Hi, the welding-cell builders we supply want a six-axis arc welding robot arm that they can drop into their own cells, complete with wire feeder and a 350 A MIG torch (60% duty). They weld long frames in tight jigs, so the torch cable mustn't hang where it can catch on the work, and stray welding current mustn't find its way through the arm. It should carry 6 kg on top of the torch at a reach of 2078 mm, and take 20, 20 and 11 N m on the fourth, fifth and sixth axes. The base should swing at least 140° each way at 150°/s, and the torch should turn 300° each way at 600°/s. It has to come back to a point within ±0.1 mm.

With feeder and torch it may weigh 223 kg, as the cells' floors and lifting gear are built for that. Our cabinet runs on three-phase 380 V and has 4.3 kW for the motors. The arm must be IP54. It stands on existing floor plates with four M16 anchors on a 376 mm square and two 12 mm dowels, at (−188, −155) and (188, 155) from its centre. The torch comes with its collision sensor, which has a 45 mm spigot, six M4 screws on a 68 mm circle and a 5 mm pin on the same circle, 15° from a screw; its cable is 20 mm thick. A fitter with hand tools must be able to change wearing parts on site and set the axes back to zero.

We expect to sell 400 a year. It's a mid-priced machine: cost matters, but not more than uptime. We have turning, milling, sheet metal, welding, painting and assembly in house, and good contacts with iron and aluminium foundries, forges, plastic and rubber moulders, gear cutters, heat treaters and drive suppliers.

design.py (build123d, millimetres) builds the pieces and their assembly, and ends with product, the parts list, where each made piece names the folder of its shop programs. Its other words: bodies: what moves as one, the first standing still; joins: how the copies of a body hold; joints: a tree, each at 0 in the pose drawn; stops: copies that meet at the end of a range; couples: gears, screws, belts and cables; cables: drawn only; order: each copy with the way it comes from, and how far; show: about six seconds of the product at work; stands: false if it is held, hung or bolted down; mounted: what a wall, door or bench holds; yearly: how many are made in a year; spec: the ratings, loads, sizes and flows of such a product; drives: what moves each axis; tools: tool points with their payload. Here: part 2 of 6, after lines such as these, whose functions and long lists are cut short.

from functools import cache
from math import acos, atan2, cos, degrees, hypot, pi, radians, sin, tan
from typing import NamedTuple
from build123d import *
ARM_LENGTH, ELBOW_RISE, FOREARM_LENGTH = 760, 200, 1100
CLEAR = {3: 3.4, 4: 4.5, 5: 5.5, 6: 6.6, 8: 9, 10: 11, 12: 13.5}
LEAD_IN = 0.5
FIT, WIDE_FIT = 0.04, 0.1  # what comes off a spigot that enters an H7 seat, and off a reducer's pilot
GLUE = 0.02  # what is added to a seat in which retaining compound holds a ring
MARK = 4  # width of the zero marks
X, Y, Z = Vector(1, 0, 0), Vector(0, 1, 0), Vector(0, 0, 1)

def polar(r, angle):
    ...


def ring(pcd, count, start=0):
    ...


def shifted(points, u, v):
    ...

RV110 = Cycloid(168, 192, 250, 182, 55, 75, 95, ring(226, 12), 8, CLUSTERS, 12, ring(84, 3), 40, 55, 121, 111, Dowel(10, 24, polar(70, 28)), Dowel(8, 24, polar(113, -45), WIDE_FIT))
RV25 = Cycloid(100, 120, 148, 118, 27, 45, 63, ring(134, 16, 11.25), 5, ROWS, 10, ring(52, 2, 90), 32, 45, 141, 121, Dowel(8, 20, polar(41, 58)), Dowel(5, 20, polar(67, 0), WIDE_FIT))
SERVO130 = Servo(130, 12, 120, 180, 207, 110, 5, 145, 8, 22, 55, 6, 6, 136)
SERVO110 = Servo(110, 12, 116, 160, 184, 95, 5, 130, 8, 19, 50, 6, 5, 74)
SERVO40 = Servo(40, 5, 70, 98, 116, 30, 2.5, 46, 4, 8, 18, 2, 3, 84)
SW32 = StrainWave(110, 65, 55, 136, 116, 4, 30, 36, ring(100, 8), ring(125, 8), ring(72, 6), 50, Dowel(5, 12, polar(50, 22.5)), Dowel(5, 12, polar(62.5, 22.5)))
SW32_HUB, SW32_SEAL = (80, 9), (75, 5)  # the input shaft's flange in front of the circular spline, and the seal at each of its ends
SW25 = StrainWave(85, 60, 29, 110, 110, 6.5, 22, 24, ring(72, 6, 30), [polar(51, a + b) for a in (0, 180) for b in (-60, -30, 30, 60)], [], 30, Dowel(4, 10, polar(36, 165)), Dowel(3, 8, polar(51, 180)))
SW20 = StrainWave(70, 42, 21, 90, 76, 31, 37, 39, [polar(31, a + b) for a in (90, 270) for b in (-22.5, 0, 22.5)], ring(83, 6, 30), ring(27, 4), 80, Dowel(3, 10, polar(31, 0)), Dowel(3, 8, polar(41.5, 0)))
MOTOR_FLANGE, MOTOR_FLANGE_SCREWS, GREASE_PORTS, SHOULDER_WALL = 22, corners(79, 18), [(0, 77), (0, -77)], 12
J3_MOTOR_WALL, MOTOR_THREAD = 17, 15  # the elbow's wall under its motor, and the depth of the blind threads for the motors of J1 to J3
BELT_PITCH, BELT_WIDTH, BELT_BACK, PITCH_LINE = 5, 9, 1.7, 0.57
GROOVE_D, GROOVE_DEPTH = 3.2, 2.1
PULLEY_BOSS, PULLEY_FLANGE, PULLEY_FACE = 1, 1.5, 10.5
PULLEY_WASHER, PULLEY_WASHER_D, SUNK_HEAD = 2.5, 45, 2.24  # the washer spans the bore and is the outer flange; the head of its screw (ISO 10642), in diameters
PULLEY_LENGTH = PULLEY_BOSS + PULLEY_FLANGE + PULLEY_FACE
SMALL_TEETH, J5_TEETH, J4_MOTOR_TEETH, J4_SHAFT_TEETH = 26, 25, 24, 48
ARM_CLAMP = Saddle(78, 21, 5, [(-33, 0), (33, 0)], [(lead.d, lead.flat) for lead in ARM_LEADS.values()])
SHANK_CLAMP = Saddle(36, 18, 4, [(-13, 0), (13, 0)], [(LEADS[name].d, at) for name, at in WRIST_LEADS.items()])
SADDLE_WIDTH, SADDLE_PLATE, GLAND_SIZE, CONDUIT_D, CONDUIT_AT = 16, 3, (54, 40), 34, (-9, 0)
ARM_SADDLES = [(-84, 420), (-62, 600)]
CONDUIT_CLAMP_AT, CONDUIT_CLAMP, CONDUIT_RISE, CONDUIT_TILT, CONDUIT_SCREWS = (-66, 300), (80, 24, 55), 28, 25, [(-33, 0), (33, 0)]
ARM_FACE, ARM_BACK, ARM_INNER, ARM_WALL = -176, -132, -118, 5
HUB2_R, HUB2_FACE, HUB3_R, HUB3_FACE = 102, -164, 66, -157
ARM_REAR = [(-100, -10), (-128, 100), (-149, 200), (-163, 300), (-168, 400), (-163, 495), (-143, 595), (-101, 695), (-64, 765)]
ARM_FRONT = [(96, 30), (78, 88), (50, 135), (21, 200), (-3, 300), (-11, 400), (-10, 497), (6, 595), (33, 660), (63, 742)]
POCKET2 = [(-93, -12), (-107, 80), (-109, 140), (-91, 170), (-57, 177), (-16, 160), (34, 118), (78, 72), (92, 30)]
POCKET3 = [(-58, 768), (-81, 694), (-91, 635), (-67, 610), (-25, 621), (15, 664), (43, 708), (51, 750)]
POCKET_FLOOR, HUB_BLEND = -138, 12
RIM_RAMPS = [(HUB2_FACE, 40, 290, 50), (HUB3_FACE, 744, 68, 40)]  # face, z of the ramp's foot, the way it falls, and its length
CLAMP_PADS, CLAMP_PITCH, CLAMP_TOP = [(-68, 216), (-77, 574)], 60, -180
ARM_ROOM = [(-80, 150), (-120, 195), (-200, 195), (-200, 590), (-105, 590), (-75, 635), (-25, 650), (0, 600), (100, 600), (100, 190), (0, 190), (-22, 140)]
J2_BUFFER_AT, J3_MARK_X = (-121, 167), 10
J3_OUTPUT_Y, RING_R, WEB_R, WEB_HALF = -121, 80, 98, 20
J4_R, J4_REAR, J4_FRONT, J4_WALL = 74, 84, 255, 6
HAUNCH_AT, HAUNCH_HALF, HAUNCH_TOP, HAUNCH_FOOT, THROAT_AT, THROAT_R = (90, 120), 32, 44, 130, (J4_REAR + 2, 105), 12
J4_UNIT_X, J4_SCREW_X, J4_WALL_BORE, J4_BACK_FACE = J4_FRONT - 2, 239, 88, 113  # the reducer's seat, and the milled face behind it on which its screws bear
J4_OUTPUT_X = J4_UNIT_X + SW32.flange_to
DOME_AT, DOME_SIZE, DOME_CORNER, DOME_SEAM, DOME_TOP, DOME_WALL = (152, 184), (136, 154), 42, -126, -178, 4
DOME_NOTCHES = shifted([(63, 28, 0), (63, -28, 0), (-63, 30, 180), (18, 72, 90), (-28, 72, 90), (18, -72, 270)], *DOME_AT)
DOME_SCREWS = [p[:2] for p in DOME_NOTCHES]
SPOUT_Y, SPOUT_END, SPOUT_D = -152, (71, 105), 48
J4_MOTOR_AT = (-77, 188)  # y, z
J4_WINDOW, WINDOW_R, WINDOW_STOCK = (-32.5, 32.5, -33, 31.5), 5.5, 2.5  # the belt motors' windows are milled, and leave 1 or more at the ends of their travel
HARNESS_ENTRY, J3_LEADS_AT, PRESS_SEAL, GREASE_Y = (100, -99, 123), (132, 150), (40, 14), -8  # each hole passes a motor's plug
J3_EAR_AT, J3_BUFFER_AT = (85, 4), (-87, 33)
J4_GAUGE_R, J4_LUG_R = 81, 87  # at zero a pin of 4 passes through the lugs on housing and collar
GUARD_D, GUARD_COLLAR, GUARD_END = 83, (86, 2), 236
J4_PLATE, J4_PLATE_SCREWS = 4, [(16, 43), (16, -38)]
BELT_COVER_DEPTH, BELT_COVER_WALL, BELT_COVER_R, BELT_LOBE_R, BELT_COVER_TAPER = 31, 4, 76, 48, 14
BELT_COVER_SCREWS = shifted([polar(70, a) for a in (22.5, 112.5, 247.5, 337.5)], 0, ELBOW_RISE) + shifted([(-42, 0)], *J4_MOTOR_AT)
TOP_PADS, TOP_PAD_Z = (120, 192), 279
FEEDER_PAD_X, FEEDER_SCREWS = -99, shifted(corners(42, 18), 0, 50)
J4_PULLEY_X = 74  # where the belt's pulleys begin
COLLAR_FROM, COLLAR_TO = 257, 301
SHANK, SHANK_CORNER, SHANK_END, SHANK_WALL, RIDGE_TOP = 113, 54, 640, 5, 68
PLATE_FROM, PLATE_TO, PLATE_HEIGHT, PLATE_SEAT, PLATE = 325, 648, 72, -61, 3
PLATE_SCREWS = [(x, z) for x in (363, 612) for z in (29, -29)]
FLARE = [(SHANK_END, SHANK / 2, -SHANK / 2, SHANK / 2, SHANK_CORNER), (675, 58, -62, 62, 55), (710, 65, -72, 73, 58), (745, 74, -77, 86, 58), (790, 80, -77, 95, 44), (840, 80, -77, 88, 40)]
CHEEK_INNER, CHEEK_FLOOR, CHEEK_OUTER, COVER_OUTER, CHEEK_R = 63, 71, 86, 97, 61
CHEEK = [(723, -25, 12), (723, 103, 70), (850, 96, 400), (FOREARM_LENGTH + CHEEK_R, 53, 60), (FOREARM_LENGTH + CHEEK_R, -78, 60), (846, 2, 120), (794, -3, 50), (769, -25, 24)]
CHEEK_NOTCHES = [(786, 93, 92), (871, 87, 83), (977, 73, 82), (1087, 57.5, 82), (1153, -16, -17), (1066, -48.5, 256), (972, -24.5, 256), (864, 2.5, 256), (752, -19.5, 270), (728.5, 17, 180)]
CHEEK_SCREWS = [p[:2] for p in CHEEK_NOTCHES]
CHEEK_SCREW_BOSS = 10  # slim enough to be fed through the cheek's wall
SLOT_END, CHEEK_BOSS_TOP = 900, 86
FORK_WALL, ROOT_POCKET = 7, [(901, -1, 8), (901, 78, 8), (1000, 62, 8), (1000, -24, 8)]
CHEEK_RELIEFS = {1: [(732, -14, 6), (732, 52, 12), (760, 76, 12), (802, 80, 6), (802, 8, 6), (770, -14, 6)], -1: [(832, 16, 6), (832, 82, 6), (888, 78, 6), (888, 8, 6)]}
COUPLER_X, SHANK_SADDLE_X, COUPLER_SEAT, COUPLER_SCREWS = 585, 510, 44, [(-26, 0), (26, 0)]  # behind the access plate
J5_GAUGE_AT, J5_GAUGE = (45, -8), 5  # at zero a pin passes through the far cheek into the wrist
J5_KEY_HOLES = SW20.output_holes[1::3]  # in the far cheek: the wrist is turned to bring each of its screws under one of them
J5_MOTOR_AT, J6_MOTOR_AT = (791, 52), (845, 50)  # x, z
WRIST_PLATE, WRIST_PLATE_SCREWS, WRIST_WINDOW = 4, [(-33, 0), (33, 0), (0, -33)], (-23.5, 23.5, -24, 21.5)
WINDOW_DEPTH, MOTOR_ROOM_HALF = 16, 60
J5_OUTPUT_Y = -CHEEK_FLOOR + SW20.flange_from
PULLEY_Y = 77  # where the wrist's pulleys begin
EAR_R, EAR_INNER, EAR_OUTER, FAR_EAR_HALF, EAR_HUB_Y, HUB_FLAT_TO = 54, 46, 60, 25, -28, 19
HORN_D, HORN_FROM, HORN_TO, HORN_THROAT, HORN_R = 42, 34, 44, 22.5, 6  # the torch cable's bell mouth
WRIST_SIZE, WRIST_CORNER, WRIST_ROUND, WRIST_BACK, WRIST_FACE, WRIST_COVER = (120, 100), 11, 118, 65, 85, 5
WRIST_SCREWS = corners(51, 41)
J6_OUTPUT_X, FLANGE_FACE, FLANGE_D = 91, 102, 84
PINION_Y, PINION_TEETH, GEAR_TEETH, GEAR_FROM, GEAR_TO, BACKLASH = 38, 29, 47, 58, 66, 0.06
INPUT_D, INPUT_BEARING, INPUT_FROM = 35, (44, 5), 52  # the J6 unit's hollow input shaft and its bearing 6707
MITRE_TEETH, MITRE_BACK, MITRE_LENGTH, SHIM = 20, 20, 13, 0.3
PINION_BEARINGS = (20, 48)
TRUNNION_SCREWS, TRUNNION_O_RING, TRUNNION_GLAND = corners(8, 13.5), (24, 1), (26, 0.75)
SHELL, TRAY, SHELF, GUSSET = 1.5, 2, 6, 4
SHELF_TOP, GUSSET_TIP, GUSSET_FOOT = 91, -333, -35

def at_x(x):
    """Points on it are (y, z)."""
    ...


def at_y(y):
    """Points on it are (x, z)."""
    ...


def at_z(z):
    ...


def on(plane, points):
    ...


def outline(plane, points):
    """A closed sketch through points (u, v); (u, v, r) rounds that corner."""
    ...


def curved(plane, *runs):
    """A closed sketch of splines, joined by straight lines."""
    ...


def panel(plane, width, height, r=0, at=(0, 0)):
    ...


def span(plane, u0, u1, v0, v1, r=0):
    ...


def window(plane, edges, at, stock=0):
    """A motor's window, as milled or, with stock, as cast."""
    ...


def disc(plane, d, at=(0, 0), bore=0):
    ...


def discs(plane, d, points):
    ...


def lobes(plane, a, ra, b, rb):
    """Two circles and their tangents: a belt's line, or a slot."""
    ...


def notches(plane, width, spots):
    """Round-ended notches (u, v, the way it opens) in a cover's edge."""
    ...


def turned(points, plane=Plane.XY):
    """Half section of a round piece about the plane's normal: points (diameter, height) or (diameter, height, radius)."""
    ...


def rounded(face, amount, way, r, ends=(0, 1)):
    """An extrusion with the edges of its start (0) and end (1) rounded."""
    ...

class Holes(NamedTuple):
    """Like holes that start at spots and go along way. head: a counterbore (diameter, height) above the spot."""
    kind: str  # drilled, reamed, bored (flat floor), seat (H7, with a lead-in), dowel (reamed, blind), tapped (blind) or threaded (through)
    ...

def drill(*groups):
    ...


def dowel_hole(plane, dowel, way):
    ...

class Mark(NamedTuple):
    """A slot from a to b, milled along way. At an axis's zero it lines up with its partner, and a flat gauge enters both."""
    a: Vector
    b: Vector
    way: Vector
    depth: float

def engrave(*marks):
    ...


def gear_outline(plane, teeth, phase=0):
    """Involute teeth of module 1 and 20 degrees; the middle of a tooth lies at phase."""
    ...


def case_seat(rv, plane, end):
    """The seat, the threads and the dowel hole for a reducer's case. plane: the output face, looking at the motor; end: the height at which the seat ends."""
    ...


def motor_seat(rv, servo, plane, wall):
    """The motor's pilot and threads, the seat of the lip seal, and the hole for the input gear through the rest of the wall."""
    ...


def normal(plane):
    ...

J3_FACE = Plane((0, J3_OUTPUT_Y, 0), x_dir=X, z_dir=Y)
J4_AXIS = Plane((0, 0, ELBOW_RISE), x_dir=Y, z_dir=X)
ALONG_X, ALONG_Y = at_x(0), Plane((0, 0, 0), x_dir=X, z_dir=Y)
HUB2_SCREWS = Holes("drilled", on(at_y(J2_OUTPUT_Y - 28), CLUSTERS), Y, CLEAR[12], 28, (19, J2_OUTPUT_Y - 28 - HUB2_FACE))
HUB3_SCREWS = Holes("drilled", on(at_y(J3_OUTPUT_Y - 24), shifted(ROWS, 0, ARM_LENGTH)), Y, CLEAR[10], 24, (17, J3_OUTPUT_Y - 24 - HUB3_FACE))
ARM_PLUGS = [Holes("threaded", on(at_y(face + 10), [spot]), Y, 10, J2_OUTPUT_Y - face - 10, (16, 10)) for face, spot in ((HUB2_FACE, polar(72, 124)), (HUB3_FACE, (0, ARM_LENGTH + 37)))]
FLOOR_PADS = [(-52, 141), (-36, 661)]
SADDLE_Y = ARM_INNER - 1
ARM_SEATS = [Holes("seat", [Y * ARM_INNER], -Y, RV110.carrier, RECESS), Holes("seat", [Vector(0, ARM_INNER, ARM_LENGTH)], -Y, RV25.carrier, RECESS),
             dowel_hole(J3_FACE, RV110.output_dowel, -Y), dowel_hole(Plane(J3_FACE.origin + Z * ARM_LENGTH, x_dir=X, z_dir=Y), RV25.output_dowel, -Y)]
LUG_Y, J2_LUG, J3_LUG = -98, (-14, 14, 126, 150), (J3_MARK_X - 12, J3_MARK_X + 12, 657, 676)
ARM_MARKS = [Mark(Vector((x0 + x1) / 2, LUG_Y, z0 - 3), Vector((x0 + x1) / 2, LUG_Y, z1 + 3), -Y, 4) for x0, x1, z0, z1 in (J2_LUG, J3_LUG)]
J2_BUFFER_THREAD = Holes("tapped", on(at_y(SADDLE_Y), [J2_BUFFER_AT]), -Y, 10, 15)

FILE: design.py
ARM_HOLES = [
    HUB2_SCREWS, HUB3_SCREWS, *ARM_PLUGS,
    Holes("threaded", on(at_y(CLAMP_TOP), [(x + s * CLAMP_PITCH / 2, z) for x, z in CLAMP_PADS for s in (1, -1)]), Y, 6, ARM_FACE + ARM_WALL - CLAMP_TOP),
    Holes("threaded", on(at_y(SADDLE_Y), shifted(CONDUIT_SCREWS, *CONDUIT_CLAMP_AT) + [p for at in ARM_SADDLES for p in shifted(ARM_CLAMP.screws, *at)]), -Y, 5, ARM_WALL + 2), J2_BUFFER_THREAD,
]
FLOOR_THREADS = Holes("threaded", on(at_y(POCKET_FLOOR - 3), [(x + s * 24, z) for x, z in FLOOR_PADS for s in (1, -1)]), Y, 6, ARM_INNER - POCKET_FLOOR + 2)


def arm_outline(y, inset=0, first=0, last=None):
    """The lower arm's curved plan, set in from its edges."""
    def moved(run, side):
        slopes = [(b[0] - a[0]) / (b[1] - a[1]) for a, b in zip(run[:1] + run[:-1], run[1:] + run[-1:])]
        return [(x + side * inset * hypot(1, slope), z) for (x, z), slope in zip(run, slopes)]
    return curved(at_y(y), moved(ARM_REAR, 1)[first:last], moved(ARM_FRONT, -1)[first:last][::-1])


@cache
def arm_casting():
    with BuildPart() as room:
        extrude(arm_outline(ARM_FACE + ARM_WALL, ARM_WALL + 2, 1, -1), POCKET_FLOOR - ARM_FACE - ARM_WALL, Y)
        extrude(outline(at_y(ARM_FACE), ARM_ROOM), 60, Y, mode=Mode.INTERSECT)
    with BuildPart() as cable_way:
        extrude(arm_outline(POCKET_FLOOR, ARM_WALL + 14, 1, -1), ARM_INNER - ARM_WALL - POCKET_FLOOR - 3, Y)
        extrude(span(at_y(POCKET_FLOOR), -200, 100, 186, 608), 60, Y, mode=Mode.INTERSECT)
    with BuildPart() as blends:
        for r, z in ((HUB2_R, 0), (HUB3_R, ARM_LENGTH)):
            hub = Plane((0, POCKET_FLOOR + 0.3, z), z_dir=-Y)
            revolve(turned([(0, 0), (2 * (r + HUB_BLEND), 0), (2 * r - 0.6, 0, HUB_BLEND), (2 * r - 0.6, HUB_BLEND + 1), (0, HUB_BLEND + 1)], hub), normal(hub))
    with BuildPart() as pockets:
        extrude([curved(at_y(POCKET_FLOOR), pocket) for pocket in (POCKET2, POCKET3)], 50, -Y)
        add(blends.part, mode=Mode.SUBTRACT)
    with BuildPart() as part:
        extrude(arm_outline(ARM_FACE), ARM_BACK - ARM_FACE, Y)
        fillet([e for e in part.edges().filter_by(GeomType.BSPLINE) if e.center().Y < ARM_BACK - 1], 9)
        extrude(arm_outline(ARM_BACK, 12), ARM_INNER - ARM_BACK - 1, Y)
        # Open pockets at both hubs lead into the hollow
        add(pockets.part, mode=Mode.SUBTRACT)
        add([room.part, cable_way.part], mode=Mode.SUBTRACT)
        for r, face, z, clear in ((HUB2_R, HUB2_FACE, 0, 92), (HUB3_R, HUB3_FACE, ARM_LENGTH, 56)):
            extrude(disc(at_y(face), 2 * clear, (0, z)), 30, -Y, mode=Mode.SUBTRACT)
            add(rounded(disc(at_y(face), 2 * r, (0, z)), ARM_INNER - face, Y, 7, [0]))
        # The pockets' rims run down into the hubs on a ramp
        for face, z, way, length in RIM_RAMPS:
            u, v = polar(1, way)
            section = Plane((0, face, z), x_dir=(u, 0, v), z_dir=(v, 0, -u))
            rise = face - ARM_FACE + 1
            extrude(outline(section, [(-length, rise), (0, 0, 20), (130, 0), (130, rise)]), 170, both=True, mode=Mode.SUBTRACT)
        # Pads for the clamps of outside cables, and the lugs by which J2 and J3 are set to zero
        for x, z in CLAMP_PADS:
            extrude(lobes(at_y(CLAMP_TOP), (x - CLAMP_PITCH / 2, z), 13, (x + CLAMP_PITCH / 2, z), 13), ARM_FACE - CLAMP_TOP + 1, Y)
            fillet(part.edges(Select.NEW), 2)
        for x, z in FLOOR_PADS:
            extrude(lobes(at_y(POCKET_FLOOR - 3), (x - 24, z), 9, (x + 24, z), 9), 4, Y)
        extrude([span(at_y(ARM_BACK), *lug, 3) for lug in (J2_LUG, J3_LUG)], LUG_Y - ARM_BACK, Y)
    return part.part


def make_lower_arm():
    with BuildPart() as part:
        add(arm_casting())
        drill(*ARM_SEATS, *ARM_HOLES, FLOOR_THREADS)
        engrave(*ARM_MARKS)
    return part.part


# ---------------------------------------------------------------- elbow

J4_CENTRE, J3_MOUTH = (0, ELBOW_RISE), J3_OUTPUT_Y + RV25.flange_to
J4_FACE = J4_AXIS.offset(J4_UNIT_X)
J3_BUFFER_THREAD = Holes("tapped", on(at_y(J3_MOUTH), [J3_BUFFER_AT]), Y, 10, 15.5)
ELBOW_MARK = Mark(*on(at_y(J3_MOUTH), [(J3_MARK_X, -RING_R - 3), (J3_MARK_X, -RV25.flange / 2)]), Y, 5)
J4_FIXING = Holes("drilled", on(J4_AXIS.offset(J4_SCREW_X), SW32.output_holes), X, CLEAR[5], J4_UNIT_X - J4_SCREW_X)
ELBOW_PLUG = Holes("threaded", [Vector(-78, GREASE_Y, 0)], X, 10, 26, (16, 20))  # grease port
ENTRY, SPOUT = Plane(HARNESS_ENTRY, x_dir=Y, z_dir=(1, 0, 1)), Plane((SPOUT_END[0], SPOUT_Y, SPOUT_END[1]), z_dir=(1, 0, 1))

ELBOW_HOLES = case_seat(RV25, J3_FACE, RV25.length + 2) + motor_seat(RV25, SERVO110, J3_FACE, J3_MOTOR_WALL) + [
    Holes("seat", on(at_x(J4_FRONT), [J4_CENTRE]), -X, SW32.output, J4_FRONT - J4_UNIT_X, cored=J4_WALL_BORE - 6),
    Holes("bored", [J4_FACE.origin], -X, J4_WALL_BORE, J4_FIXING.depth + 3, cored=J4_WALL_BORE - 6),
    J4_FIXING._replace(spots=on(J4_FACE, SW32.output_holes), way=-X, depth=J4_FIXING.depth + 2.5), dowel_hole(J4_FACE, SW32.output_dowel, -X),
    Holes("reamed", [Vector(J4_FRONT, 0, ELBOW_RISE - J4_GAUGE_R)], -X, MARK, 9),
    Holes("bored", on(at_x(J4_REAR), [J4_CENTRE]), X, GUARD_COLLAR[0] + 0.5, GUARD_COLLAR[1], cored=GUARD_D - 6),
    Holes("seat", on(at_x(J4_REAR + GUARD_COLLAR[1]), [J4_CENTRE]), X, GUARD_D, 14 - GUARD_COLLAR[1], cored=GUARD_D - 6),
    Holes("drilled", on(J4_AXIS.offset(J4_REAR), [p for p in SW32.output_holes if p[0] > -40]), X, 11, 14),  # the J4 screws and their key pass through these and the motor's window
    Holes("tapped", on(at_x(J4_REAR), BELT_COVER_SCREWS), X, 4, 8),
    Holes("tapped", on(at_x(J4_REAR), shifted(J4_PLATE_SCREWS, *J4_MOTOR_AT)), X, 5, 13.5),
    Holes("tapped", on(at_y(DOME_SEAM), DOME_SCREWS), Y, 4, 9),
    Holes("threaded", on(at_x(FEEDER_PAD_X), FEEDER_SCREWS), X, 8, 18),
    Holes("tapped", on(at_z(TOP_PAD_Z), [(x, y) for x in TOP_PADS for y in (-32, 32)]), -Z, 5, 6),
    Holes("threaded", on(at_y(J3_MOUTH), [J3_EAR_AT]), Y, 8, 16), J3_BUFFER_THREAD,
    ELBOW_PLUG,
]
FAR_EXIT = Plane((J3_LEADS_AT[0], J4_R, J3_LEADS_AT[1]), x_dir=X, z_dir=-Y)
SEAL_BORES = [Holes("bored", [plane.offset(-lead_in).origin], plane.z_dir, PRESS_SEAL[0], depth, cored=PRESS_SEAL[0] - 5) for plane, lead_in, depth in ((ENTRY, 7, 24), (FAR_EXIT, 1, 20))]


def belt_case(x, inset=0):
    return lobes(at_x(x), J4_CENTRE, BELT_COVER_R - inset, J4_MOTOR_AT, BELT_LOBE_R - inset)


def web_pocket(side):
    """A three-cornered dish in the web, blended into its floor."""
    with BuildPart() as pocket:
        loft([outline(at_y(side * WEB_HALF), [(103, -12, 16), (210, 108, 16), (93, 108, 16)]), outline(at_y(side * 6), [(112, 18, 9), (182, 96, 9), (104, 96, 9)])])
        fillet([e for e in pocket.edges() if abs(e.center().Y - side * 6) < 0.01], 7)
    return pocket.part


@cache
def elbow_casting():
    mouth, inner = J3_MOUTH, 2 * (J4_R - J4_WALL)
    web = [(40, -88), (66, -73), (244, 126), (244, 160), (J4_REAR + 6, 160), (J4_REAR + 6, 121), (14, 121), (-72, 66)]
    haunch = Plane((HAUNCH_AT[0], 0, HAUNCH_AT[1]), x_dir=Z, z_dir=Y)
    with BuildPart() as housing:
        revolve(turned([(0, J4_REAR), (2 * J4_R, J4_REAR), (2 * J4_R, J4_FRONT), (0, J4_FRONT)], J4_AXIS), normal(J4_AXIS))
        extrude(panel(at_y(DOME_SEAM), *DOME_SIZE, DOME_CORNER, DOME_AT), -DOME_SEAM, Y)
        fillet([e for e in housing.edges(Select.NEW) if e.center().X > DOME_AT[0] + 30 and e.center().Y < -20], 14)
    with BuildPart() as part:
        # J3 ring, and the web that rises from it
        revolve(turned([(0, mouth), (2 * RING_R, mouth, 2), (2 * RING_R, -34, 22), (2 * WEB_R, -WEB_HALF + 2, 4), (2 * WEB_R, WEB_HALF, 3), (0, WEB_HALF)], ALONG_Y), Axis.Y)
        add(rounded(outline(at_y(1 - WEB_HALF), web), 2 * WEB_HALF - 2, Y, 4))
        add([web_pocket(side) for side in (-1, 1)], mode=Mode.SUBTRACT)
        revolve(turned([(0, -HAUNCH_HALF), (HAUNCH_TOP, -HAUNCH_HALF, 20), (HAUNCH_FOOT, -5), (HAUNCH_FOOT, 5), (HAUNCH_TOP, HAUNCH_HALF, 20), (0, HAUNCH_HALF)], haunch), normal(haunch))
        extrude(outline(at_y(0), [(0, ELBOW_RISE - J4_R), (*THROAT_AT, THROAT_R), (THROAT_AT[0], ELBOW_RISE), (0, ELBOW_RISE)]), HAUNCH_HALF + 1, both=True, mode=Mode.SUBTRACT)
        for ear, thickness in ((J3_EAR_AT, 16), (J3_BUFFER_AT, 26)):
            extrude(lobes(at_y(mouth), ear, 11, (0.7 * ear[0], 0.7 * ear[1]), 26), thickness, Y)
        # J4 housing with the motor's box and the belt's wall
        add(housing.part)
        extrude(belt_case(J4_REAR), 14, X)
        for x in TOP_PADS:
            extrude(span(at_z(TOP_PAD_Z), x - 8, x + 8, -41, 41, 3), 24, -Z)
        extrude(lobes(at_x(158), (56, 254), 14, (45, 240), 16), 42, X)
        extrude(span(at_x(J4_FRONT), -10, 10, ELBOW_RISE - J4_LUG_R, ELBOW_RISE - J4_R + 4, 3), 9, -X)
        # Boss of the far press seal
        add(rounded(disc(FAR_EXIT, PRESS_SEAL[0] + 12), J4_R - 10, -Y, 2, [0]))
        # Pad for the feeder's bracket
        extrude(span(at_x(FEEDER_PAD_X), -58, 58, 18, SHELF_TOP - SHELF - 1, 6), 18, X)
        extrude(outline(at_y(-16), [(FEEDER_PAD_X + 4, 20), (FEEDER_PAD_X + 4, 82), (-40, 86), (-40, 20)]), 32, Y)
        # Hollows
        revolve(turned([(0, mouth - 1), (RV25.pilot - 6, mouth - 1), (RV25.pilot - 6, WEB_HALF - J3_MOTOR_WALL, 4), (RV25.hub, WEB_HALF - J3_MOTOR_WALL), (RV25.hub, WEB_HALF + 1), (0, WEB_HALF + 1)], ALONG_Y), Axis.Y, mode=Mode.SUBTRACT)
        revolve(turned([(0, J4_REAR - 1), (GUARD_D - 6, J4_REAR - 1), (GUARD_D - 6, J4_REAR + 14), (inner, J4_REAR + 14), (inner, J4_SCREW_X - 2.5, 4), (J4_WALL_BORE - 6, J4_SCREW_X - 2.5), (J4_WALL_BORE - 6, J4_FRONT + 1), (0, J4_FRONT + 1)], J4_AXIS), normal(J4_AXIS), mode=Mode.SUBTRACT)
        extrude(span(at_y(DOME_SEAM - 1), J4_REAR + 14, 208, 119, 249, 30), 110, Y, mode=Mode.SUBTRACT)
        extrude(window(at_x(J4_REAR - 1), J4_WINDOW, J4_MOTOR_AT, WINDOW_STOCK), 50, X, mode=Mode.SUBTRACT)
        extrude(disc(ENTRY, PRESS_SEAL[0] - 5), 22, both=True, mode=Mode.SUBTRACT)
        extrude(disc(FAR_EXIT, PRESS_SEAL[0] - 5), J4_R, mode=Mode.SUBTRACT)
    return part.part


def make_elbow():
    with BuildPart() as part:
        add(elbow_casting())
        drill(*ELBOW_HOLES, *SEAL_BORES)
        extrude(disc(J4_AXIS.offset(J4_SCREW_X), J4_BACK_FACE), 3, -X, mode=Mode.SUBTRACT)
        extrude(window(at_x(J4_REAR), J4_WINDOW, J4_MOTOR_AT), WINDOW_DEPTH, X, mode=Mode.SUBTRACT)
        engrave(ELBOW_MARK)
    return part.part


DOME_FIXING = Holes("drilled", on(at_y(DOME_SEAM - 4), DOME_SCREWS), Y, CLEAR[4], 4, (8, 1))


@cache
def dome_casting():
    inside = [size - 2 * DOME_WALL for size in DOME_SIZE]
    with BuildPart() as bosses:
        extrude(notches(at_y(DOME_SEAM + 2), 19, DOME_NOTCHES), 56, -Y)
    with BuildPart() as room:
        add(rounded(panel(at_y(DOME_SEAM + 1), *inside, DOME_CORNER - DOME_WALL, DOME_AT), DOME_SEAM - DOME_TOP - DOME_WALL + 1, -Y, 36, [1]))
        add(bosses.part, mode=Mode.SUBTRACT)
    with BuildPart() as part:
        add(rounded(panel(at_y(DOME_SEAM), *DOME_SIZE, DOME_CORNER, DOME_AT), DOME_SEAM - DOME_TOP, -Y, 40, [1]))
        extrude(disc(SPOUT, SPOUT_D), 75)
        fillet(part.edges(Select.NEW), 2)
        add(room.part, mode=Mode.SUBTRACT)
        extrude(disc(SPOUT, SPOUT_D - 2 * DOME_WALL), 80, mode=Mode.SUBTRACT)
        extrude(notches(at_y(DOME_SEAM - 5), 11, DOME_NOTCHES), 50, -Y, mode=Mode.SUBTRACT)
    return part.part


def make_dome_cover():
    with BuildPart() as part:
        add(dome_casting())
        drill(DOME_FIXING)
    return part.part


BELT_COVER_X = J4_REAR - BELT_COVER_DEPTH
SLEEVE_D, SLEEVE_BORE, ENTRY_SCREWS = 53, 49, [(0, -44), (0, 44)]
BELT_COVER_FIXING = Holes("drilled", on(at_x(J4_REAR - 9), BELT_COVER_SCREWS), X, CLEAR[4], 9, (8, 18))
BELT_COVER_HOLES = [BELT_COVER_FIXING, Holes("seat", on(at_x(BELT_COVER_X), [J4_CENTRE]), X, SLEEVE_D + 0.4, 6, cored=48),
                    Holes("threaded", on(at_x(BELT_COVER_X), shifted(ENTRY_SCREWS, *J4_CENTRE)), X, 4, 6)]


@cache
def belt_cover_casting():
    with BuildPart() as room:
        loft([belt_case(J4_REAR, BELT_COVER_WALL), belt_case(J4_REAR - 8, BELT_COVER_WALL), belt_case(BELT_COVER_X + BELT_COVER_WALL, BELT_COVER_WALL + BELT_COVER_TAPER - 2)], ruled=True)
        extrude(discs(at_x(J4_REAR + 1), 15, BELT_COVER_SCREWS), BELT_COVER_DEPTH, -X, mode=Mode.SUBTRACT)
        extrude(disc(at_x(BELT_COVER_X), 100, J4_CENTRE), 6, X, mode=Mode.SUBTRACT)
    with BuildPart() as part:
        loft([belt_case(J4_REAR), belt_case(J4_REAR - 9), belt_case(BELT_COVER_X, BELT_COVER_TAPER)], ruled=True)
        add(room.part, mode=Mode.SUBTRACT)
        extrude(disc(at_x(BELT_COVER_X), 48, J4_CENTRE), 20, X, mode=Mode.SUBTRACT)
    return part.part


def make_belt_cover():
    with BuildPart() as part:
        add(belt_cover_casting())
        drill(*BELT_COVER_HOLES)
    return part.part


# ---------------------------------------------------------------- forearm

WRIST_CENTRE = (FOREARM_LENGTH, 0)
J5_FACE = Plane((FOREARM_LENGTH, J5_OUTPUT_Y, 0), x_dir=X, z_dir=-Y)
CHEEK_BOSSES = [(940, -62), (940, 62)]
J5_BEARING = (40, 52, 7)
COVER_FLOOR, SLEEVE_X, COLLAR_WEB = J4_UNIT_X + SW32.length + 0.5, 297, 309  # the steps inside the collar
SLEEVE_FLANGE, SLEEVE_CORE, SLEEVE_SCREWS = (72, 4), 48, ring(63, 4, 45)
COLLAR_FACE, COUPLER = at_x(J4_OUTPUT_X), Plane((COUPLER_X, COUPLER_SEAT, 0), x_dir=X, z_dir=-Y)
SHANK_SADDLE = Plane((SHANK_SADDLE_X, COUPLER_SEAT, 0), x_dir=-Z, z_dir=-Y)
COUPLER_THREADS = Holes("tapped", on(COUPLER, COUPLER_SCREWS), Y, 4, 6.5)
SHANK_THREADS = Holes("tapped", on(SHANK_SADDLE, SHANK_CLAMP.screws), Y, 4, 5)
# The far bearing's seat is finished from the near side, in line with the reducer's
J5_FAR_SEAT = Holes("seat", on(at_y(CHEEK_FLOOR), [WRIST_CENTRE]), -Y, J5_BEARING[1] + GLUE, CHEEK_FLOOR - CHEEK_INNER, cored=46)
FOREARM_HOLES = [
    Holes("bored", [X * COLLAR_FROM], X, SW32.flange + 3, J4_OUTPUT_X - COLLAR_FROM, cored=SW32.flange - 2),
    Holes("seat", [X * J4_OUTPUT_X], X, SW32.body, COVER_FLOOR - J4_OUTPUT_X, cored=SW32.body - 6),
    Holes("bored", [X * COVER_FLOOR], X, SLEEVE_FLANGE[0] + 1, SLEEVE_X - COVER_FLOOR, cored=SLEEVE_FLANGE[0] - 5),
    Holes("seat", [X * SLEEVE_X], X, SLEEVE_D, COLLAR_WEB - SLEEVE_X + 1, cored=SLEEVE_CORE), Holes("tapped", on(at_x(SLEEVE_X), SLEEVE_SCREWS), X, 3, 7),
    dowel_hole(COLLAR_FACE, SW32.case_dowel, X), Holes("reamed", [Vector(COLLAR_FROM, 0, -J4_GAUGE_R)], X, MARK, 12),
    Holes("tapped", on(COLLAR_FACE, SW32.flange_holes), X, 5, 11),
    Holes("tapped", on(at_y(PLATE_SEAT), PLATE_SCREWS), Y, 4, 9),
    Holes("seat", on(at_y(-CHEEK_FLOOR), [WRIST_CENTRE]), Y, SW20.body, CHEEK_FLOOR - CHEEK_INNER, cored=SW20.body - 6),
    Holes("threaded", on(J5_FACE.offset(SW20.flange_from), SW20.flange_holes), Y, 3, CHEEK_FLOOR - CHEEK_INNER),
    dowel_hole(J5_FACE.offset(SW20.flange_from), SW20.case_dowel, Y),
    Holes("reamed", on(at_y(CHEEK_FLOOR), shifted([J5_GAUGE_AT, *J5_KEY_HOLES], *WRIST_CENTRE)), -Y, J5_GAUGE, CHEEK_FLOOR - CHEEK_INNER),
    *[Holes("tapped", on(at_y(side * CHEEK_OUTER), CHEEK_SCREWS), Y * -side, 4, 9) for side in (-1, 1)],
    *[Holes("threaded", on(at_y(side * CHEEK_FLOOR), shifted(WRIST_PLATE_SCREWS, *motor)), Y * -side, 4, CHEEK_FLOOR - MOTOR_ROOM_HALF) for side, motor in ((-1, J5_MOTOR_AT), (1, J6_MOTOR_AT))],
    Holes("tapped", on(at_z(CHEEK_BOSS_TOP), CHEEK_BOSSES), -Z, 4, 6),
]


def cheek_room(y, depth, way, rim, boss):
    """The belt's room in a cheek or its cover: inside the rim and clear of the screws' bosses."""
    with BuildPart() as room:
        extrude(Face(outline(at_y(y), CHEEK).outer_wire().offset_2d(-rim)), depth, way)
        extrude(discs(at_y(y), boss, CHEEK_SCREWS), depth, way, mode=Mode.SUBTRACT)
    return room.part


@cache
def forearm_casting():
    flare = lambda wall: [span(at_x(x), wall - half, half - wall, z0 + wall, z1 - wall, r - wall) for x, half, z0, z1, r in FLARE]
    slant = [(716, -90), (728, -77), (832, -4), (900, 10), (900, -120), (716, -120)]
    slot = outline(at_z(-100), [(1200, -CHEEK_INNER), (1010, -CHEEK_INNER, 400), (SLOT_END, -46, 44), (SLOT_END, 46, 44), (1010, CHEEK_INNER, 400), (1200, CHEEK_INNER)])
    with BuildPart() as nose:
        loft(flare(0))
        extrude(outline(at_y(-100), slant), 200, Y, mode=Mode.SUBTRACT)
    with BuildPart() as room:
        loft(flare(SHANK_WALL))
        extrude(outline(at_y(-59), [(600, -90), (716, -72), (826, 4), (826, 100), (600, 100)]), 118, Y, mode=Mode.INTERSECT)
        extrude(panel(at_x(COLLAR_WEB), SHANK - 2 * SHANK_WALL, SHANK - 2 * SHANK_WALL, SHANK_CORNER - SHANK_WALL), SHANK_END - COLLAR_WEB, X)
        extrude(outline(at_y(-MOTOR_ROOM_HALF), [(755, 24, 6), (755, 80, 10), (810, 91, 30), (SLOT_END - FORK_WALL, 83, 8), (SLOT_END - FORK_WALL, -2, 6), (840, 9, 30), (815, -4, 5)]), 2 * MOTOR_ROOM_HALF, Y)
        # The ridge is cored from inside, and each cheek's wall is relieved where no motor plate is screwed to it
        extrude(span(at_x(COLLAR_WEB), -7, 7, 40, RIDGE_TOP - SHANK_WALL, 4), 390, X)
        for side, relief in CHEEK_RELIEFS.items():
            extrude(outline(at_y(side * 50), relief), CHEEK_FLOOR - FORK_WALL - 50, Y * side)
        extrude([panel(COUPLER, 66, 22, 4), panel(SHANK_SADDLE, SHANK_CLAMP.length + 2, SADDLE_WIDTH + 2, 3)], 12, Y, mode=Mode.SUBTRACT)
    with BuildPart() as pockets:  # in the cheeks' roots
        extrude(outline(at_y(0), ROOT_POCKET), CHEEK_FLOOR + 1, both=True)
        extrude(Face(slot.outer_wire().offset_2d(FORK_WALL)), 220, Z, mode=Mode.SUBTRACT)
    with BuildPart() as fork:
        extrude(outline(at_y(-CHEEK_OUTER), CHEEK), 2 * CHEEK_OUTER, Y)
        extrude(slot, 220, Z, mode=Mode.SUBTRACT)
        fillet([e for e in fork.edges(Select.NEW) if e.center().Z > 40], 3)
    with BuildPart() as part:
        # Collar, shank, ridge, rib and the seat of the access plate
        revolve(turned([(0, COLLAR_FROM), (2 * J4_R, COLLAR_FROM), (2 * J4_R, COLLAR_TO, 4), (SHANK + 3, COLLAR_TO, 8), (SHANK - 4, COLLAR_TO + 18), (0, COLLAR_TO + 18)], ALONG_X), Axis.X)
        extrude(span(at_x(COLLAR_FROM), -10, 10, -J4_LUG_R, 4 - J4_R, 3), 12, X)
        extrude(panel(at_x(COLLAR_TO), SHANK, SHANK, SHANK_CORNER), SHANK_END - COLLAR_TO, X)
        extrude(outline(at_x(COLLAR_TO), [(-13, 53), (-12, RIDGE_TOP, 4), (12, RIDGE_TOP, 4), (13, 53)]), 440, X)
        fillet([e for e in part.edges(Select.NEW).filter_by(Axis.X) if e.length > 200], 4)
        extrude(outline(at_y(-8), [(COLLAR_TO, -52), (COLLAR_TO, -70), (330, -70, 30), (430, -52)]), 16, Y)
        ends = ((PLATE_FROM + PLATE_HEIGHT / 2, 0), (PLATE_TO - PLATE_HEIGHT / 2, 0))
        loft([lobes(at_y(y), ends[0], r, ends[1], r) for y, r in ((PLATE_SEAT, PLATE_HEIGHT / 2), (-35, PLATE_HEIGHT / 2 + 5))])
        fillet(part.edges(Select.NEW), 3)
        # Flare, fork and the slot between the cheeks
        add(nose.part)
        add(fork.part)
        extrude(discs(at_z(CHEEK_BOSS_TOP), 14, CHEEK_BOSSES), 12, -Z)
        extrude(span(at_y(-17), 712, 726, -88, -68, 3), 34, Y)
        extrude(span(at_y(CHEEK_INNER + 1), FOREARM_LENGTH + 52, FOREARM_LENGTH + 63, -16, 22, 2), 7, Y)
        # Hollows, windows for the motors, the plate and the torch cable, and rooms for the belts
        add([room.part, pockets.part], mode=Mode.SUBTRACT)
        steps = [(SW32.flange - 2, COLLAR_FROM - 1), (SW32.body - 6, J4_OUTPUT_X - 2.5), (SLEEVE_FLANGE[0] - 5, COVER_FLOOR - 2.5), (SLEEVE_CORE, SLEEVE_X - 2.5), (0, COLLAR_WEB + 1)]
        revolve(turned([(0, COLLAR_FROM - 1)] + [p for (d, x), (_, end) in zip(steps, steps[1:]) for p in ((d, x), (d, end))] + steps[-1:], ALONG_X), Axis.X, mode=Mode.SUBTRACT)
        extrude(lobes(at_y(PLATE_SEAT - 1), ends[0], 21, ends[1], 21), 30, Y, mode=Mode.SUBTRACT)
        extrude(lobes(Plane((803, 0, -24), x_dir=Y, z_dir=(73, 0, -104)), (0, -22), 20, (0, 22), 20), 22, both=True, mode=Mode.SUBTRACT)
        for side, motor, bore in ((-1, J5_MOTOR_AT, SW20.body - 6), (1, J6_MOTOR_AT, J5_FAR_SEAT.cored)):
            add(cheek_room(side * CHEEK_FLOOR, 20, Y * side, 6, CHEEK_SCREW_BOSS), mode=Mode.SUBTRACT)
            extrude([window(at_y(side * 55), WRIST_WINDOW, motor, WINDOW_STOCK), disc(at_y(side * 55), bore, WRIST_CENTRE)], 20, Y * side, mode=Mode.SUBTRACT)
    return part.part


def make_forearm():
    with BuildPart() as part:
        add(forearm_casting())
        drill(*FOREARM_HOLES, J5_FAR_SEAT, COUPLER_THREADS, SHANK_THREADS)
        for side, motor in ((-1, J5_MOTOR_AT), (1, J6_MOTOR_AT)):
            extrude(window(at_y(side * CHEEK_FLOOR), WRIST_WINDOW, motor), WINDOW_DEPTH, Y * -side, mode=Mode.SUBTRACT)
    return part.part


def cover_fixing(side):
    return Holes("drilled", on(at_y(side * (CHEEK_OUTER + 4)), CHEEK_SCREWS), Y * -side, CLEAR[4], 4, (8, 1))


def cover_reliefs(side):
    """Milled over each pulley, so that its washer or its screws' heads keep their gap whatever the casting does."""
    return [Holes("bored", on(at_y(side * (COVER_OUTER - 3.5)), [at]), Y * side, PULLEY_WASHER_D + 7, 1) for at in (WRIST_CENTRE, J5_MOTOR_AT if side < 0 else J6_MOTOR_AT)]


@cache
def cover_casting(side):
    with BuildPart() as part:
        add(rounded(outline(at_y(side * CHEEK_OUTER), CHEEK), COVER_OUTER - CHEEK_OUTER, Y * side, 2, [1]))
        add(cheek_room(side * (CHEEK_OUTER - 1), COVER_OUTER - CHEEK_OUTER - 2.5, Y * side, 5, 21), mode=Mode.SUBTRACT)
        extrude(notches(at_y(side * (CHEEK_OUTER + 5)), 13, CHEEK_NOTCHES), 10, Y * side, mode=Mode.SUBTRACT)
    return part.part


def make_cheek_cover(side):
    with BuildPart() as part:
        add(cover_casting(side))
        drill(cover_fixing(side), *cover_reliefs(side))
    return part.part


# ---------------------------------------------------------------- wrist

J6_FACE = Plane((J6_OUTPUT_X, 0, 0), x_dir=Y, z_dir=-X)
J6_SHOULDER, GEAR_FLOOR = J6_OUTPUT_X - SW25.flange_to, INPUT_FROM + INPUT_BEARING[1]
PINION_AT = (PINION_Y, 0)
TRUNNION_Y = PINION_Y + MITRE_BACK
TUBE_D, TUBE_BORE, TUBE_SEAL, TUBE_SEAL_X = 27, 25, (35, 4), 47
BULGE_R, BULGE_END, MITRE_ROOM_END, GEAR_ROOM = 19, -50, -13, SW25.wave + 3
PLUG_AT, PLUG_BOSS, MITRE_PLUG_BOSS = (62, -12), WRIST_ROUND / 2, BULGE_R + 4
# Spur room and mitre room each have a grease inlet, and an outlet that is left open while they are filled
WRIST_PLUGS = [*[Holes("tapped", [Vector(*PLUG_AT, side * PLUG_BOSS)], Z * -side, 8, 10) for side in (1, -1)],
               Holes("threaded", [Vector(0, PINION_Y, -MITRE_PLUG_BOSS)], Z, 8, MITRE_PLUG_BOSS - 10), Holes("tapped", on(at_x(BULGE_END), [PINION_AT]), X, 8, 10)]
GREASE_WAYS = [h._replace(kind="drilled", d=5, depth=depth) for h, depth in zip(WRIST_PLUGS[:2] + WRIST_PLUGS[3:], (PLUG_BOSS - 26, PLUG_BOSS - 26, MITRE_ROOM_END - BULGE_END + 1))]
# A cone-point screw enters a groove in the sleeve between the pinion's outer rings, and so holds the shaft both ways
KEEPER_X, KEEPER_BOSS = (PINION_BEARINGS[0] + 8 + PINION_BEARINGS[1]) / 2, BULGE_R + 4
PINION_KEEPER = Holes("threaded", [Vector(KEEPER_X, PINION_Y, KEEPER_BOSS)], -Z, 5, KEEPER_BOSS - 12)
J5_OUTPUT_FIXING = Holes("drilled", on(at_y(EAR_HUB_Y), SW20.output_holes), -Y, CLEAR[4], EAR_HUB_Y - J5_OUTPUT_Y)  # beside the far ear, so that a straight key passes it

WRIST_HOLES = [
    Holes("seat", [X * WRIST_FACE], -X, SW25.flange, WRIST_FACE - J6_SHOULDER, cored=SW25.flange - 6),
    Holes("bored", [X * J6_SHOULDER], -X, GEAR_ROOM, J6_SHOULDER - GEAR_FLOOR, cored=HORN_THROAT),
    Holes("seat", [X * GEAR_FLOOR], -X, INPUT_BEARING[0] + GLUE, INPUT_BEARING[1], cored=HORN_THROAT),
    Holes("bored", [X * INPUT_FROM], -X, 41, 1, cored=HORN_THROAT),
    Holes("seat", [X * (INPUT_FROM - 1)], -X, *TUBE_SEAL),
    Holes("bored", [X * TUBE_SEAL_X], -X, TUBE_D + 2, TUBE_SEAL_X - HORN_TO),
    Holes("bored", on(at_x(J6_SHOULDER), [PINION_AT]), -X, PINION_TEETH + 4, J6_SHOULDER - GEAR_FLOOR + 1),
    Holes("seat", on(at_x(GEAR_FLOOR - 1), [PINION_AT]), -X, 26, GEAR_FLOOR - 1 - PINION_BEARINGS[0]),  # bearings 6000
    Holes("bored", on(at_x(PINION_BEARINGS[0]), [PINION_AT]), -X, 24, PINION_BEARINGS[0] - MITRE_ROOM_END),
    Holes("tapped", on(J6_FACE.offset(SW25.flange_to), SW25.flange_holes), -X, 3, 7),
    dowel_hole(J6_FACE.offset(SW25.flange_to), SW25.case_dowel, -X),
    Holes("tapped", on(at_x(WRIST_FACE), WRIST_SCREWS), -X, 4, 9),
    Holes("bored", [Y * -EAR_OUTER], Y, SW20.body + 2, EAR_OUTER + J5_OUTPUT_Y - 2, cored=SW20.body - 4),
    Holes("seat", [Y * (J5_OUTPUT_Y - 2)], Y, SW20.output, 2),
    J5_OUTPUT_FIXING._replace(spots=on(at_y(J5_OUTPUT_Y), SW20.output_holes), way=Y, depth=J5_OUTPUT_FIXING.depth + 2.5), dowel_hole(at_y(J5_OUTPUT_Y), SW20.output_dowel, Y),
    Holes("seat", [Y * EAR_OUTER], -Y, J5_BEARING[0] + 0.2, EAR_OUTER - TRUNNION_Y),  # the trunnion finds its place from the far bearing
    Holes("bored", [Y * TRUNNION_Y], -Y, 23, TRUNNION_Y - PINION_Y), Holes("bored", [Y * TRUNNION_Y], -Y, *TRUNNION_GLAND),
    Holes("tapped", on(at_y(TRUNNION_Y), TRUNNION_SCREWS), -Y, 3, 7),
    Holes("dowel", on(at_y(EAR_OUTER), [J5_GAUGE_AT]), -Y, J5_GAUGE, 5),
]


def wrist_plan(plane):
    """A rounded rectangle that bulges round the J6 reducer."""
    with BuildSketch() as plan:
        RectangleRounded(*WRIST_SIZE, WRIST_CORNER)
        Circle(WRIST_ROUND / 2)
        fillet(plan.vertices().filter_by(lambda v: abs(hypot(v.X, v.Y) - WRIST_ROUND / 2) < 0.01), 8)
    return plane * plan.sketch.face()


@cache
def wrist_casting():
    height, plan = WRIST_SIZE[1] / 2, wrist_plan(at_x(WRIST_BACK + 4))
    with BuildPart() as part:
        add(rounded(panel(at_x(WRIST_BACK), *WRIST_SIZE, WRIST_CORNER), WRIST_FACE - WRIST_BACK, X, 4, [0]))
        extrude(plan, WRIST_FACE - WRIST_BACK - 4, X)
        revolve(turned([(0, 48), (2 * height - 8, 48), (WRIST_ROUND, 59, 8), (WRIST_ROUND, WRIST_BACK + 4), (0, WRIST_BACK + 4)], ALONG_X), Axis.X)
        # Gear case, with a lip along the top and the bottom
        extrude(outline(at_z(-height), [(45, -29, 5), (45, 29, 5), (WRIST_BACK + 5, 52), (WRIST_BACK + 5, -52)]), 2 * height, Z)
        extrude(panel(at_x(45), 2 * EAR_INNER + 2, 76, 12), WRIST_BACK - 44, X)
        # The near ear takes the J5 reducer in its hub, and has a flank that rises to a lug
        revolve(turned([(0, -EAR_OUTER), (2 * EAR_R, -EAR_OUTER), (2 * EAR_R, -EAR_INNER, 3), (2 * EAR_R - 12, -EAR_INNER), (SW20.body, EAR_HUB_Y + 2.5, 3), (0, EAR_HUB_Y + 2.5)], ALONG_Y), Axis.Y)
        extrude(span(at_y(-EAR_INNER), 0, WRIST_BACK + 5, -39, 39), EAR_OUTER - EAR_INNER, -Y)
        extrude(outline(at_y(-EAR_INNER), [(2, 36), (2, EAR_R + 9, 2), (12, EAR_R + 9, 2), (14, EAR_R + 1), (WRIST_BACK + 5, height - 4), (WRIST_BACK + 5, 36)]), 9, -Y)
        # The far ear is narrow, and bulges over the pinion shaft
        extrude(outline(at_y(EAR_INNER), [(BULGE_END + 4, -FAR_EAR_HALF, 14), (BULGE_END + 4, FAR_EAR_HALF, 14), (WRIST_BACK + 5, FAR_EAR_HALF), (WRIST_BACK + 5, -FAR_EAR_HALF)]), EAR_OUTER - EAR_INNER, Y)
        add(rounded(disc(at_x(BULGE_END), 2 * BULGE_R, PINION_AT), 100, X, 5, [0]))
        # Bosses of the bell mouth, the grease plugs and the keeper
        extrude(disc(at_x(HORN_FROM), HORN_D), HORN_TO - HORN_FROM + 2, X)
        extrude(disc(at_z(0), 17, PLUG_AT), PLUG_BOSS, both=True)
        extrude(disc(at_z(0), 15, (0, PINION_Y)), MITRE_PLUG_BOSS, -Z)
        extrude(disc(at_z(0), 13, (KEEPER_X, PINION_Y)), KEEPER_BOSS, Z)
        # Cores; the one on the J6 axis forms the bell mouth
        revolve(turned([(0, HORN_FROM), (HORN_THROAT + 2 * HORN_R, HORN_FROM), (HORN_THROAT, HORN_FROM, HORN_R), (HORN_THROAT, J6_SHOULDER + 2.5), (SW25.flange - 6, J6_SHOULDER + 2.5), (SW25.flange - 6, WRIST_FACE + 1), (0, WRIST_FACE + 1)], ALONG_X), Axis.X, mode=Mode.SUBTRACT)
        extrude(disc(at_y(J5_OUTPUT_Y - 4.5), SW20.body - 4), 20, -Y, mode=Mode.SUBTRACT)
    return part.part


def make_wrist_body():
    with BuildPart() as part:
        add(wrist_casting())
        drill(*WRIST_HOLES, *WRIST_PLUGS, *GREASE_WAYS, PINION_KEEPER)
        # The milled flat on which the J5 screws bear
        extrude(span(at_y(EAR_HUB_Y), -EAR_R, HUB_FLAT_TO, -44, 44), 3, Y, mode=Mode.SUBTRACT)
    return part.part


# ---------------------------------------------------------------- turned and milled pieces

def chamfered(steps, bore=0, c=LEAD_IN):
    """Half section of a shaft from steps (diameter, from, to), with a lead-in at each end and each rising shoulder."""
    points = []
    for k, (d, start, end) in enumerate(steps):
        before, after = steps[k - 1][0] if k else bore, steps[k + 1][0] if k + 1 < len(steps) else bore
        points += [(d - 2 * c, start), (d, start + c)] if d - before > 2 * c + 0.5 else [(d, start)]
        points += [(d, end - c), (d - 2 * c, end)] if d - after > 2 * c + 0.5 else [(d, end)]
    return [(bore, steps[0][1]), *points, (bore, steps[-1][2])]


# Motor flange of J1 and J2: heights count from the reducer's output face
FLANGE_UNDER = RV110.motor_at - MOTOR_FLANGE
MOTOR_FLANGE_STEPS, O_RING_GROOVE = [(RV110.pilot - WIDE_FIT, FLANGE_UNDER, RV110.motor_at)], (RV110.pilot - 4.8, FLANGE_UNDER + 4, 4)  # diameter, from, width
MOTOR_SEAT = motor_seat(RV110, SERVO130, Plane.XY, MOTOR_FLANGE)
MOTOR_FLANGE_FIXING = Holes("tapped", on(at_z(RV110.motor_at), MOTOR_FLANGE_SCREWS), -Z, 6, 12)  # blind, so that no grease passes
GREASE_THREADS = Holes("threaded", on(at_z(RV110.motor_at), GREASE_PORTS), -Z, 10, MOTOR_FLANGE)


def make_motor_flange():
    root, start, width = O_RING_GROOVE
    with BuildPart() as part:
        revolve(turned(chamfered(MOTOR_FLANGE_STEPS)), Axis.Z)
        extrude(disc(at_z(start), RV110.flange, bore=root), width, mode=Mode.SUBTRACT)
        drill(*MOTOR_SEAT, MOTOR_FLANGE_FIXING, GREASE_THREADS)
    return part.part


def pulley_d(teeth):
    return teeth * BELT_PITCH / pi - 2 * PITCH_LINE


def groove_spots(teeth):
    return ring(pulley_d(teeth) - 2 * GROOVE_DEPTH + GROOVE_D, teeth)


def grooves(z, teeth):
    return [lobes(at_z(z), p, GROOVE_D / 2, (p[0] * 1.2, p[1] * 1.2), GROOVE_D / 2) for p in groove_spots(teeth)]


def keyway_top(servo):
    return servo.shaft / 2 + servo.key / 2


def pulley_steps(teeth, servo):
    flange = PULLEY_BOSS + PULLEY_FLANGE
    return [(servo.shaft + 4.5, 0, PULLEY_BOSS), (round(pulley_d(teeth)) + 5, PULLEY_BOSS, flange), (pulley_d(teeth), flange, PULLEY_LENGTH)]


def make_pulley(teeth, servo):
    """A flanged pulley, keyed to the shaft of that motor (keyway DIN 6885)."""
    with BuildPart() as part:
        revolve(turned(chamfered(pulley_steps(teeth, servo), servo.shaft, 0.3)), Axis.Z)
        extrude(grooves(PULLEY_LENGTH, teeth), PULLEY_FACE, -Z, mode=Mode.SUBTRACT)
        extrude(span(at_z(0), 0, keyway_top(servo), -servo.key / 2, servo.key / 2), PULLEY_LENGTH, mode=Mode.SUBTRACT)
    return part.part


J5_PULLEY_STEPS = [(SW20.bore - FIT, -2, 0), (45, 0, 1), (pulley_d(J5_TEETH), 1, 11)]
J5_PULLEY_FIXING = Holes("drilled", on(at_z(11), SW20.wave_holes), -Z, CLEAR[3], 11)


def make_j5_pulley():
    with BuildPart() as part:
        revolve(turned(chamfered(J5_PULLEY_STEPS, c=0.3)), Axis.Z)
        extrude(grooves(1, J5_TEETH), 10, mode=Mode.SUBTRACT)
        drill(J5_PULLEY_FIXING)
    return part.part


J4_JOURNAL, J4_HUB = 60, J4_REAR - J4_PULLEY_X + PULLEY_BOSS + PULLEY_FLANGE
J4_PULLEY_BORE, J4_PULLEY_STEPS = J4_JOURNAL, [(64, 0, 1), (70, 1, J4_HUB), (pulley_d(J4_SHAFT_TEETH), J4_HUB, J4_HUB + PULLEY_FACE)]
J4_SET_SCREWS = [Holes("threaded", [way * 35 + Z * 6], -way, 4, 5.2) for way in (X, Y)]


def make_j4_pulley():
    with BuildPart() as part:
        revolve(turned(chamfered(J4_PULLEY_STEPS, J4_PULLEY_BORE, 0.3)), Axis.Z)
        extrude(grooves(J4_HUB, J4_SHAFT_TEETH), PULLEY_FACE, mode=Mode.SUBTRACT)
        drill(*J4_SET_SCREWS)
    return part.part


# The J4 shaft stands on the wave generator; z runs back toward the pulley
J4_WAVE_X = J4_UNIT_X - SW32_HUB[1]
J4_SHAFT_LENGTH, J4_SHAFT_BORE, J4_SHAFT_FLAT = J4_WAVE_X - J4_PULLEY_X + PULLEY_LENGTH, SW32.bore, 0.6
J4_SHOULDER = J4_WAVE_X - J4_REAR - 10
J4_SHAFT_STEPS = [(SW32_HUB[0] + 4, -1.5, 5), (63, 5, J4_SHOULDER), (J4_JOURNAL + 0.01, J4_SHOULDER, J4_SHOULDER + 10), (J4_JOURNAL - FIT, J4_SHOULDER + 10, J4_SHAFT_LENGTH)]
J4_SHAFT_FIXING = Holes("drilled", on(at_z(5), SW32.wave_holes), -Z, CLEAR[3], 5)
J4_FLAT_FROM = J4_WAVE_X - J4_REAR + 2


def make_j4_shaft():
    with BuildPart() as part:
        revolve(turned(chamfered(J4_SHAFT_STEPS, J4_SHAFT_BORE)), Axis.Z)
        extrude(disc(at_z(0), SW32_HUB[0]), 2, -Z, mode=Mode.SUBTRACT)
        edge = J4_JOURNAL / 2 - J4_SHAFT_FLAT
        extrude([span(at_z(J4_FLAT_FROM), edge, 40, -9, 9), span(at_z(J4_FLAT_FROM), -9, 9, edge, 40)], 8, mode=Mode.SUBTRACT)
        drill(J4_SHAFT_FIXING)
    return part.part


# The guide sleeve is screwed to the forearm by its flange and turns with it; its rear end runs in the belt cover, and both mouths are flared. z runs back from the flange's seat
SLEEVE_STEPS = [(SLEEVE_D - 0.1, SLEEVE_X - COLLAR_WEB - 2, 0), (SLEEVE_FLANGE[0], 0, SLEEVE_FLANGE[1]), (SLEEVE_D - 0.1, SLEEVE_FLANGE[1], SLEEVE_X - BELT_COVER_X + 2)]
SLEEVE_MOUTH = [(SLEEVE_BORE + 2, 0), (SLEEVE_BORE + 0.8, 1.5), (SLEEVE_BORE, 5)]  # diameter, depth
SLEEVE_FIXING = Holes("drilled", on(at_z(SLEEVE_FLANGE[1]), SLEEVE_SCREWS), -Z, CLEAR[3], SLEEVE_FLANGE[1])


def sleeve_mouth(end, way):
    return [(d, end + way * depth) for d, depth in SLEEVE_MOUTH]


def make_guide_sleeve():
    with BuildPart() as part:
        revolve(turned(chamfered(SLEEVE_STEPS, SLEEVE_BORE, 0.3)[1:-1] + sleeve_mouth(SLEEVE_STEPS[-1][2], -1) + sleeve_mouth(SLEEVE_STEPS[0][1], 1)[::-1]), Axis.Z)
        drill(SLEEVE_FIXING)
    return part.part


# The guard keeps the motors' leads off the J4 shaft, and leads the shaft's bearing 6812 to its seat. z runs forward from the elbow's rear wall
GUARD_STEPS = [(GUARD_COLLAR[0], 0, GUARD_COLLAR[1]), (GUARD_D - FIT, GUARD_COLLAR[1], 14), (GUARD_D - 0.2, 14, GUARD_END - J4_REAR)]
GUARD_SEAT, GUARD_BORE = 78.02, 79
GUARD_INSIDE = [(GUARD_BORE + 2, GUARD_STEPS[-1][2]), (GUARD_BORE, GUARD_STEPS[-1][2] - 2), (GUARD_BORE, 15), (GUARD_SEAT, 12), (GUARD_SEAT, 0)]


def make_shaft_guard():
    with BuildPart() as part:
        revolve(turned(chamfered(GUARD_STEPS, GUARD_SEAT, 0.3)[1:-1] + GUARD_INSIDE), Axis.Z)
    return part.part


# Cross shaft and pinion shaft: z = 0 at the back of the mitre gear. Keyseats DIN 6885, 2 x 2 x 8
SEAT_D, SEAT_LENGTH, JOURNAL, KEY_LENGTH, KEY_SUNK = SERVO40.shaft - 0.02, PULLEY_LENGTH - 0.5, 10.01, 8, 1.2
TRUNNION_LENGTH = PULLEY_Y - TRUNNION_Y
CROSS_STEPS = [(SEAT_D, -SEAT_LENGTH, 0), (JOURNAL, 0, TRUNNION_LENGTH), (SEAT_D, TRUNNION_LENGTH, TRUNNION_LENGTH + SEAT_LENGTH)]
CROSS_KEYS = [-SEAT_LENGTH / 2, TRUNNION_LENGTH + SEAT_LENGTH / 2]
SEAT_END = Holes("tapped", [Z * -SEAT_LENGTH], Z, 3, 7.5)
CROSS_END = Holes("tapped", [Z * CROSS_STEPS[2][2]], -Z, 3, 7.5)
PINION_SPAN = PINION_BEARINGS[1] + 8 - MITRE_BACK
PINION_FROM, PINION_TO = GEAR_FROM - 0.5 - MITRE_BACK, GEAR_TO + 0.5 - MITRE_BACK
PULLER_THREAD = Holes("tapped", [Z * PINION_TO], -Z, 5, 8)
PINION_STEPS = [(SEAT_D, -SEAT_LENGTH, 0), (JOURNAL, 0, PINION_SPAN), (13, PINION_SPAN, PINION_FROM), (PINION_TEETH + 2, PINION_FROM, PINION_TO)]


def key_outline(z):
    reach = (KEY_LENGTH - SERVO40.key) / 2
    return lobes(at_x(SERVO40.shaft / 2 - KEY_SUNK), (0, z - reach), SERVO40.key / 2, (0, z + reach), SERVO40.key / 2)


def make_cross_shaft():
    with BuildPart() as part:
        revolve(turned(chamfered(CROSS_STEPS, c=0.3)), Axis.Z)
        extrude([key_outline(z) for z in CROSS_KEYS], 3, X, mode=Mode.SUBTRACT)
        drill(SEAT_END, CROSS_END)
    return part.part


def make_pinion_shaft():
    with BuildPart() as part:
        revolve(turned(chamfered(PINION_STEPS[:2] + [(*PINION_STEPS[2][:2], PINION_TO)], c=0.3)), Axis.Z)
        extrude(gear_outline(at_z(PINION_FROM), PINION_TEETH), PINION_TO - PINION_FROM, Z)
        extrude(key_outline(CROSS_KEYS[0]), 3, X, mode=Mode.SUBTRACT)
        drill(SEAT_END, PULLER_THREAD)
    return part.part


SPACER_BORE, SPACER_STEPS = 10.2, [(13, 0, PINION_BEARINGS[1] - PINION_BEARINGS[0] - 8)]


def make_bearing_spacer():
    with BuildPart() as part:
        revolve(turned(chamfered(SPACER_STEPS, SPACER_BORE, 0.3)), Axis.Z)
    return part.part


KEEPER_SLEEVE_BORE, KEEPER_SLEEVE_STEPS = 22, [(26 - FIT, *SPACER_STEPS[0][1:])]
KEEPER_GROOVE = (24, SPACER_STEPS[0][2] / 2 - 1, 2)  # diameter, from, width


def make_keeper_sleeve():
    root, start, width = KEEPER_GROOVE
    with BuildPart() as part:
        revolve(turned(chamfered(KEEPER_SLEEVE_STEPS, KEEPER_SLEEVE_BORE, 0.3)), Axis.Z)
        extrude(disc(at_z(start), 30, bore=root), width, mode=Mode.SUBTRACT)
    return part.part
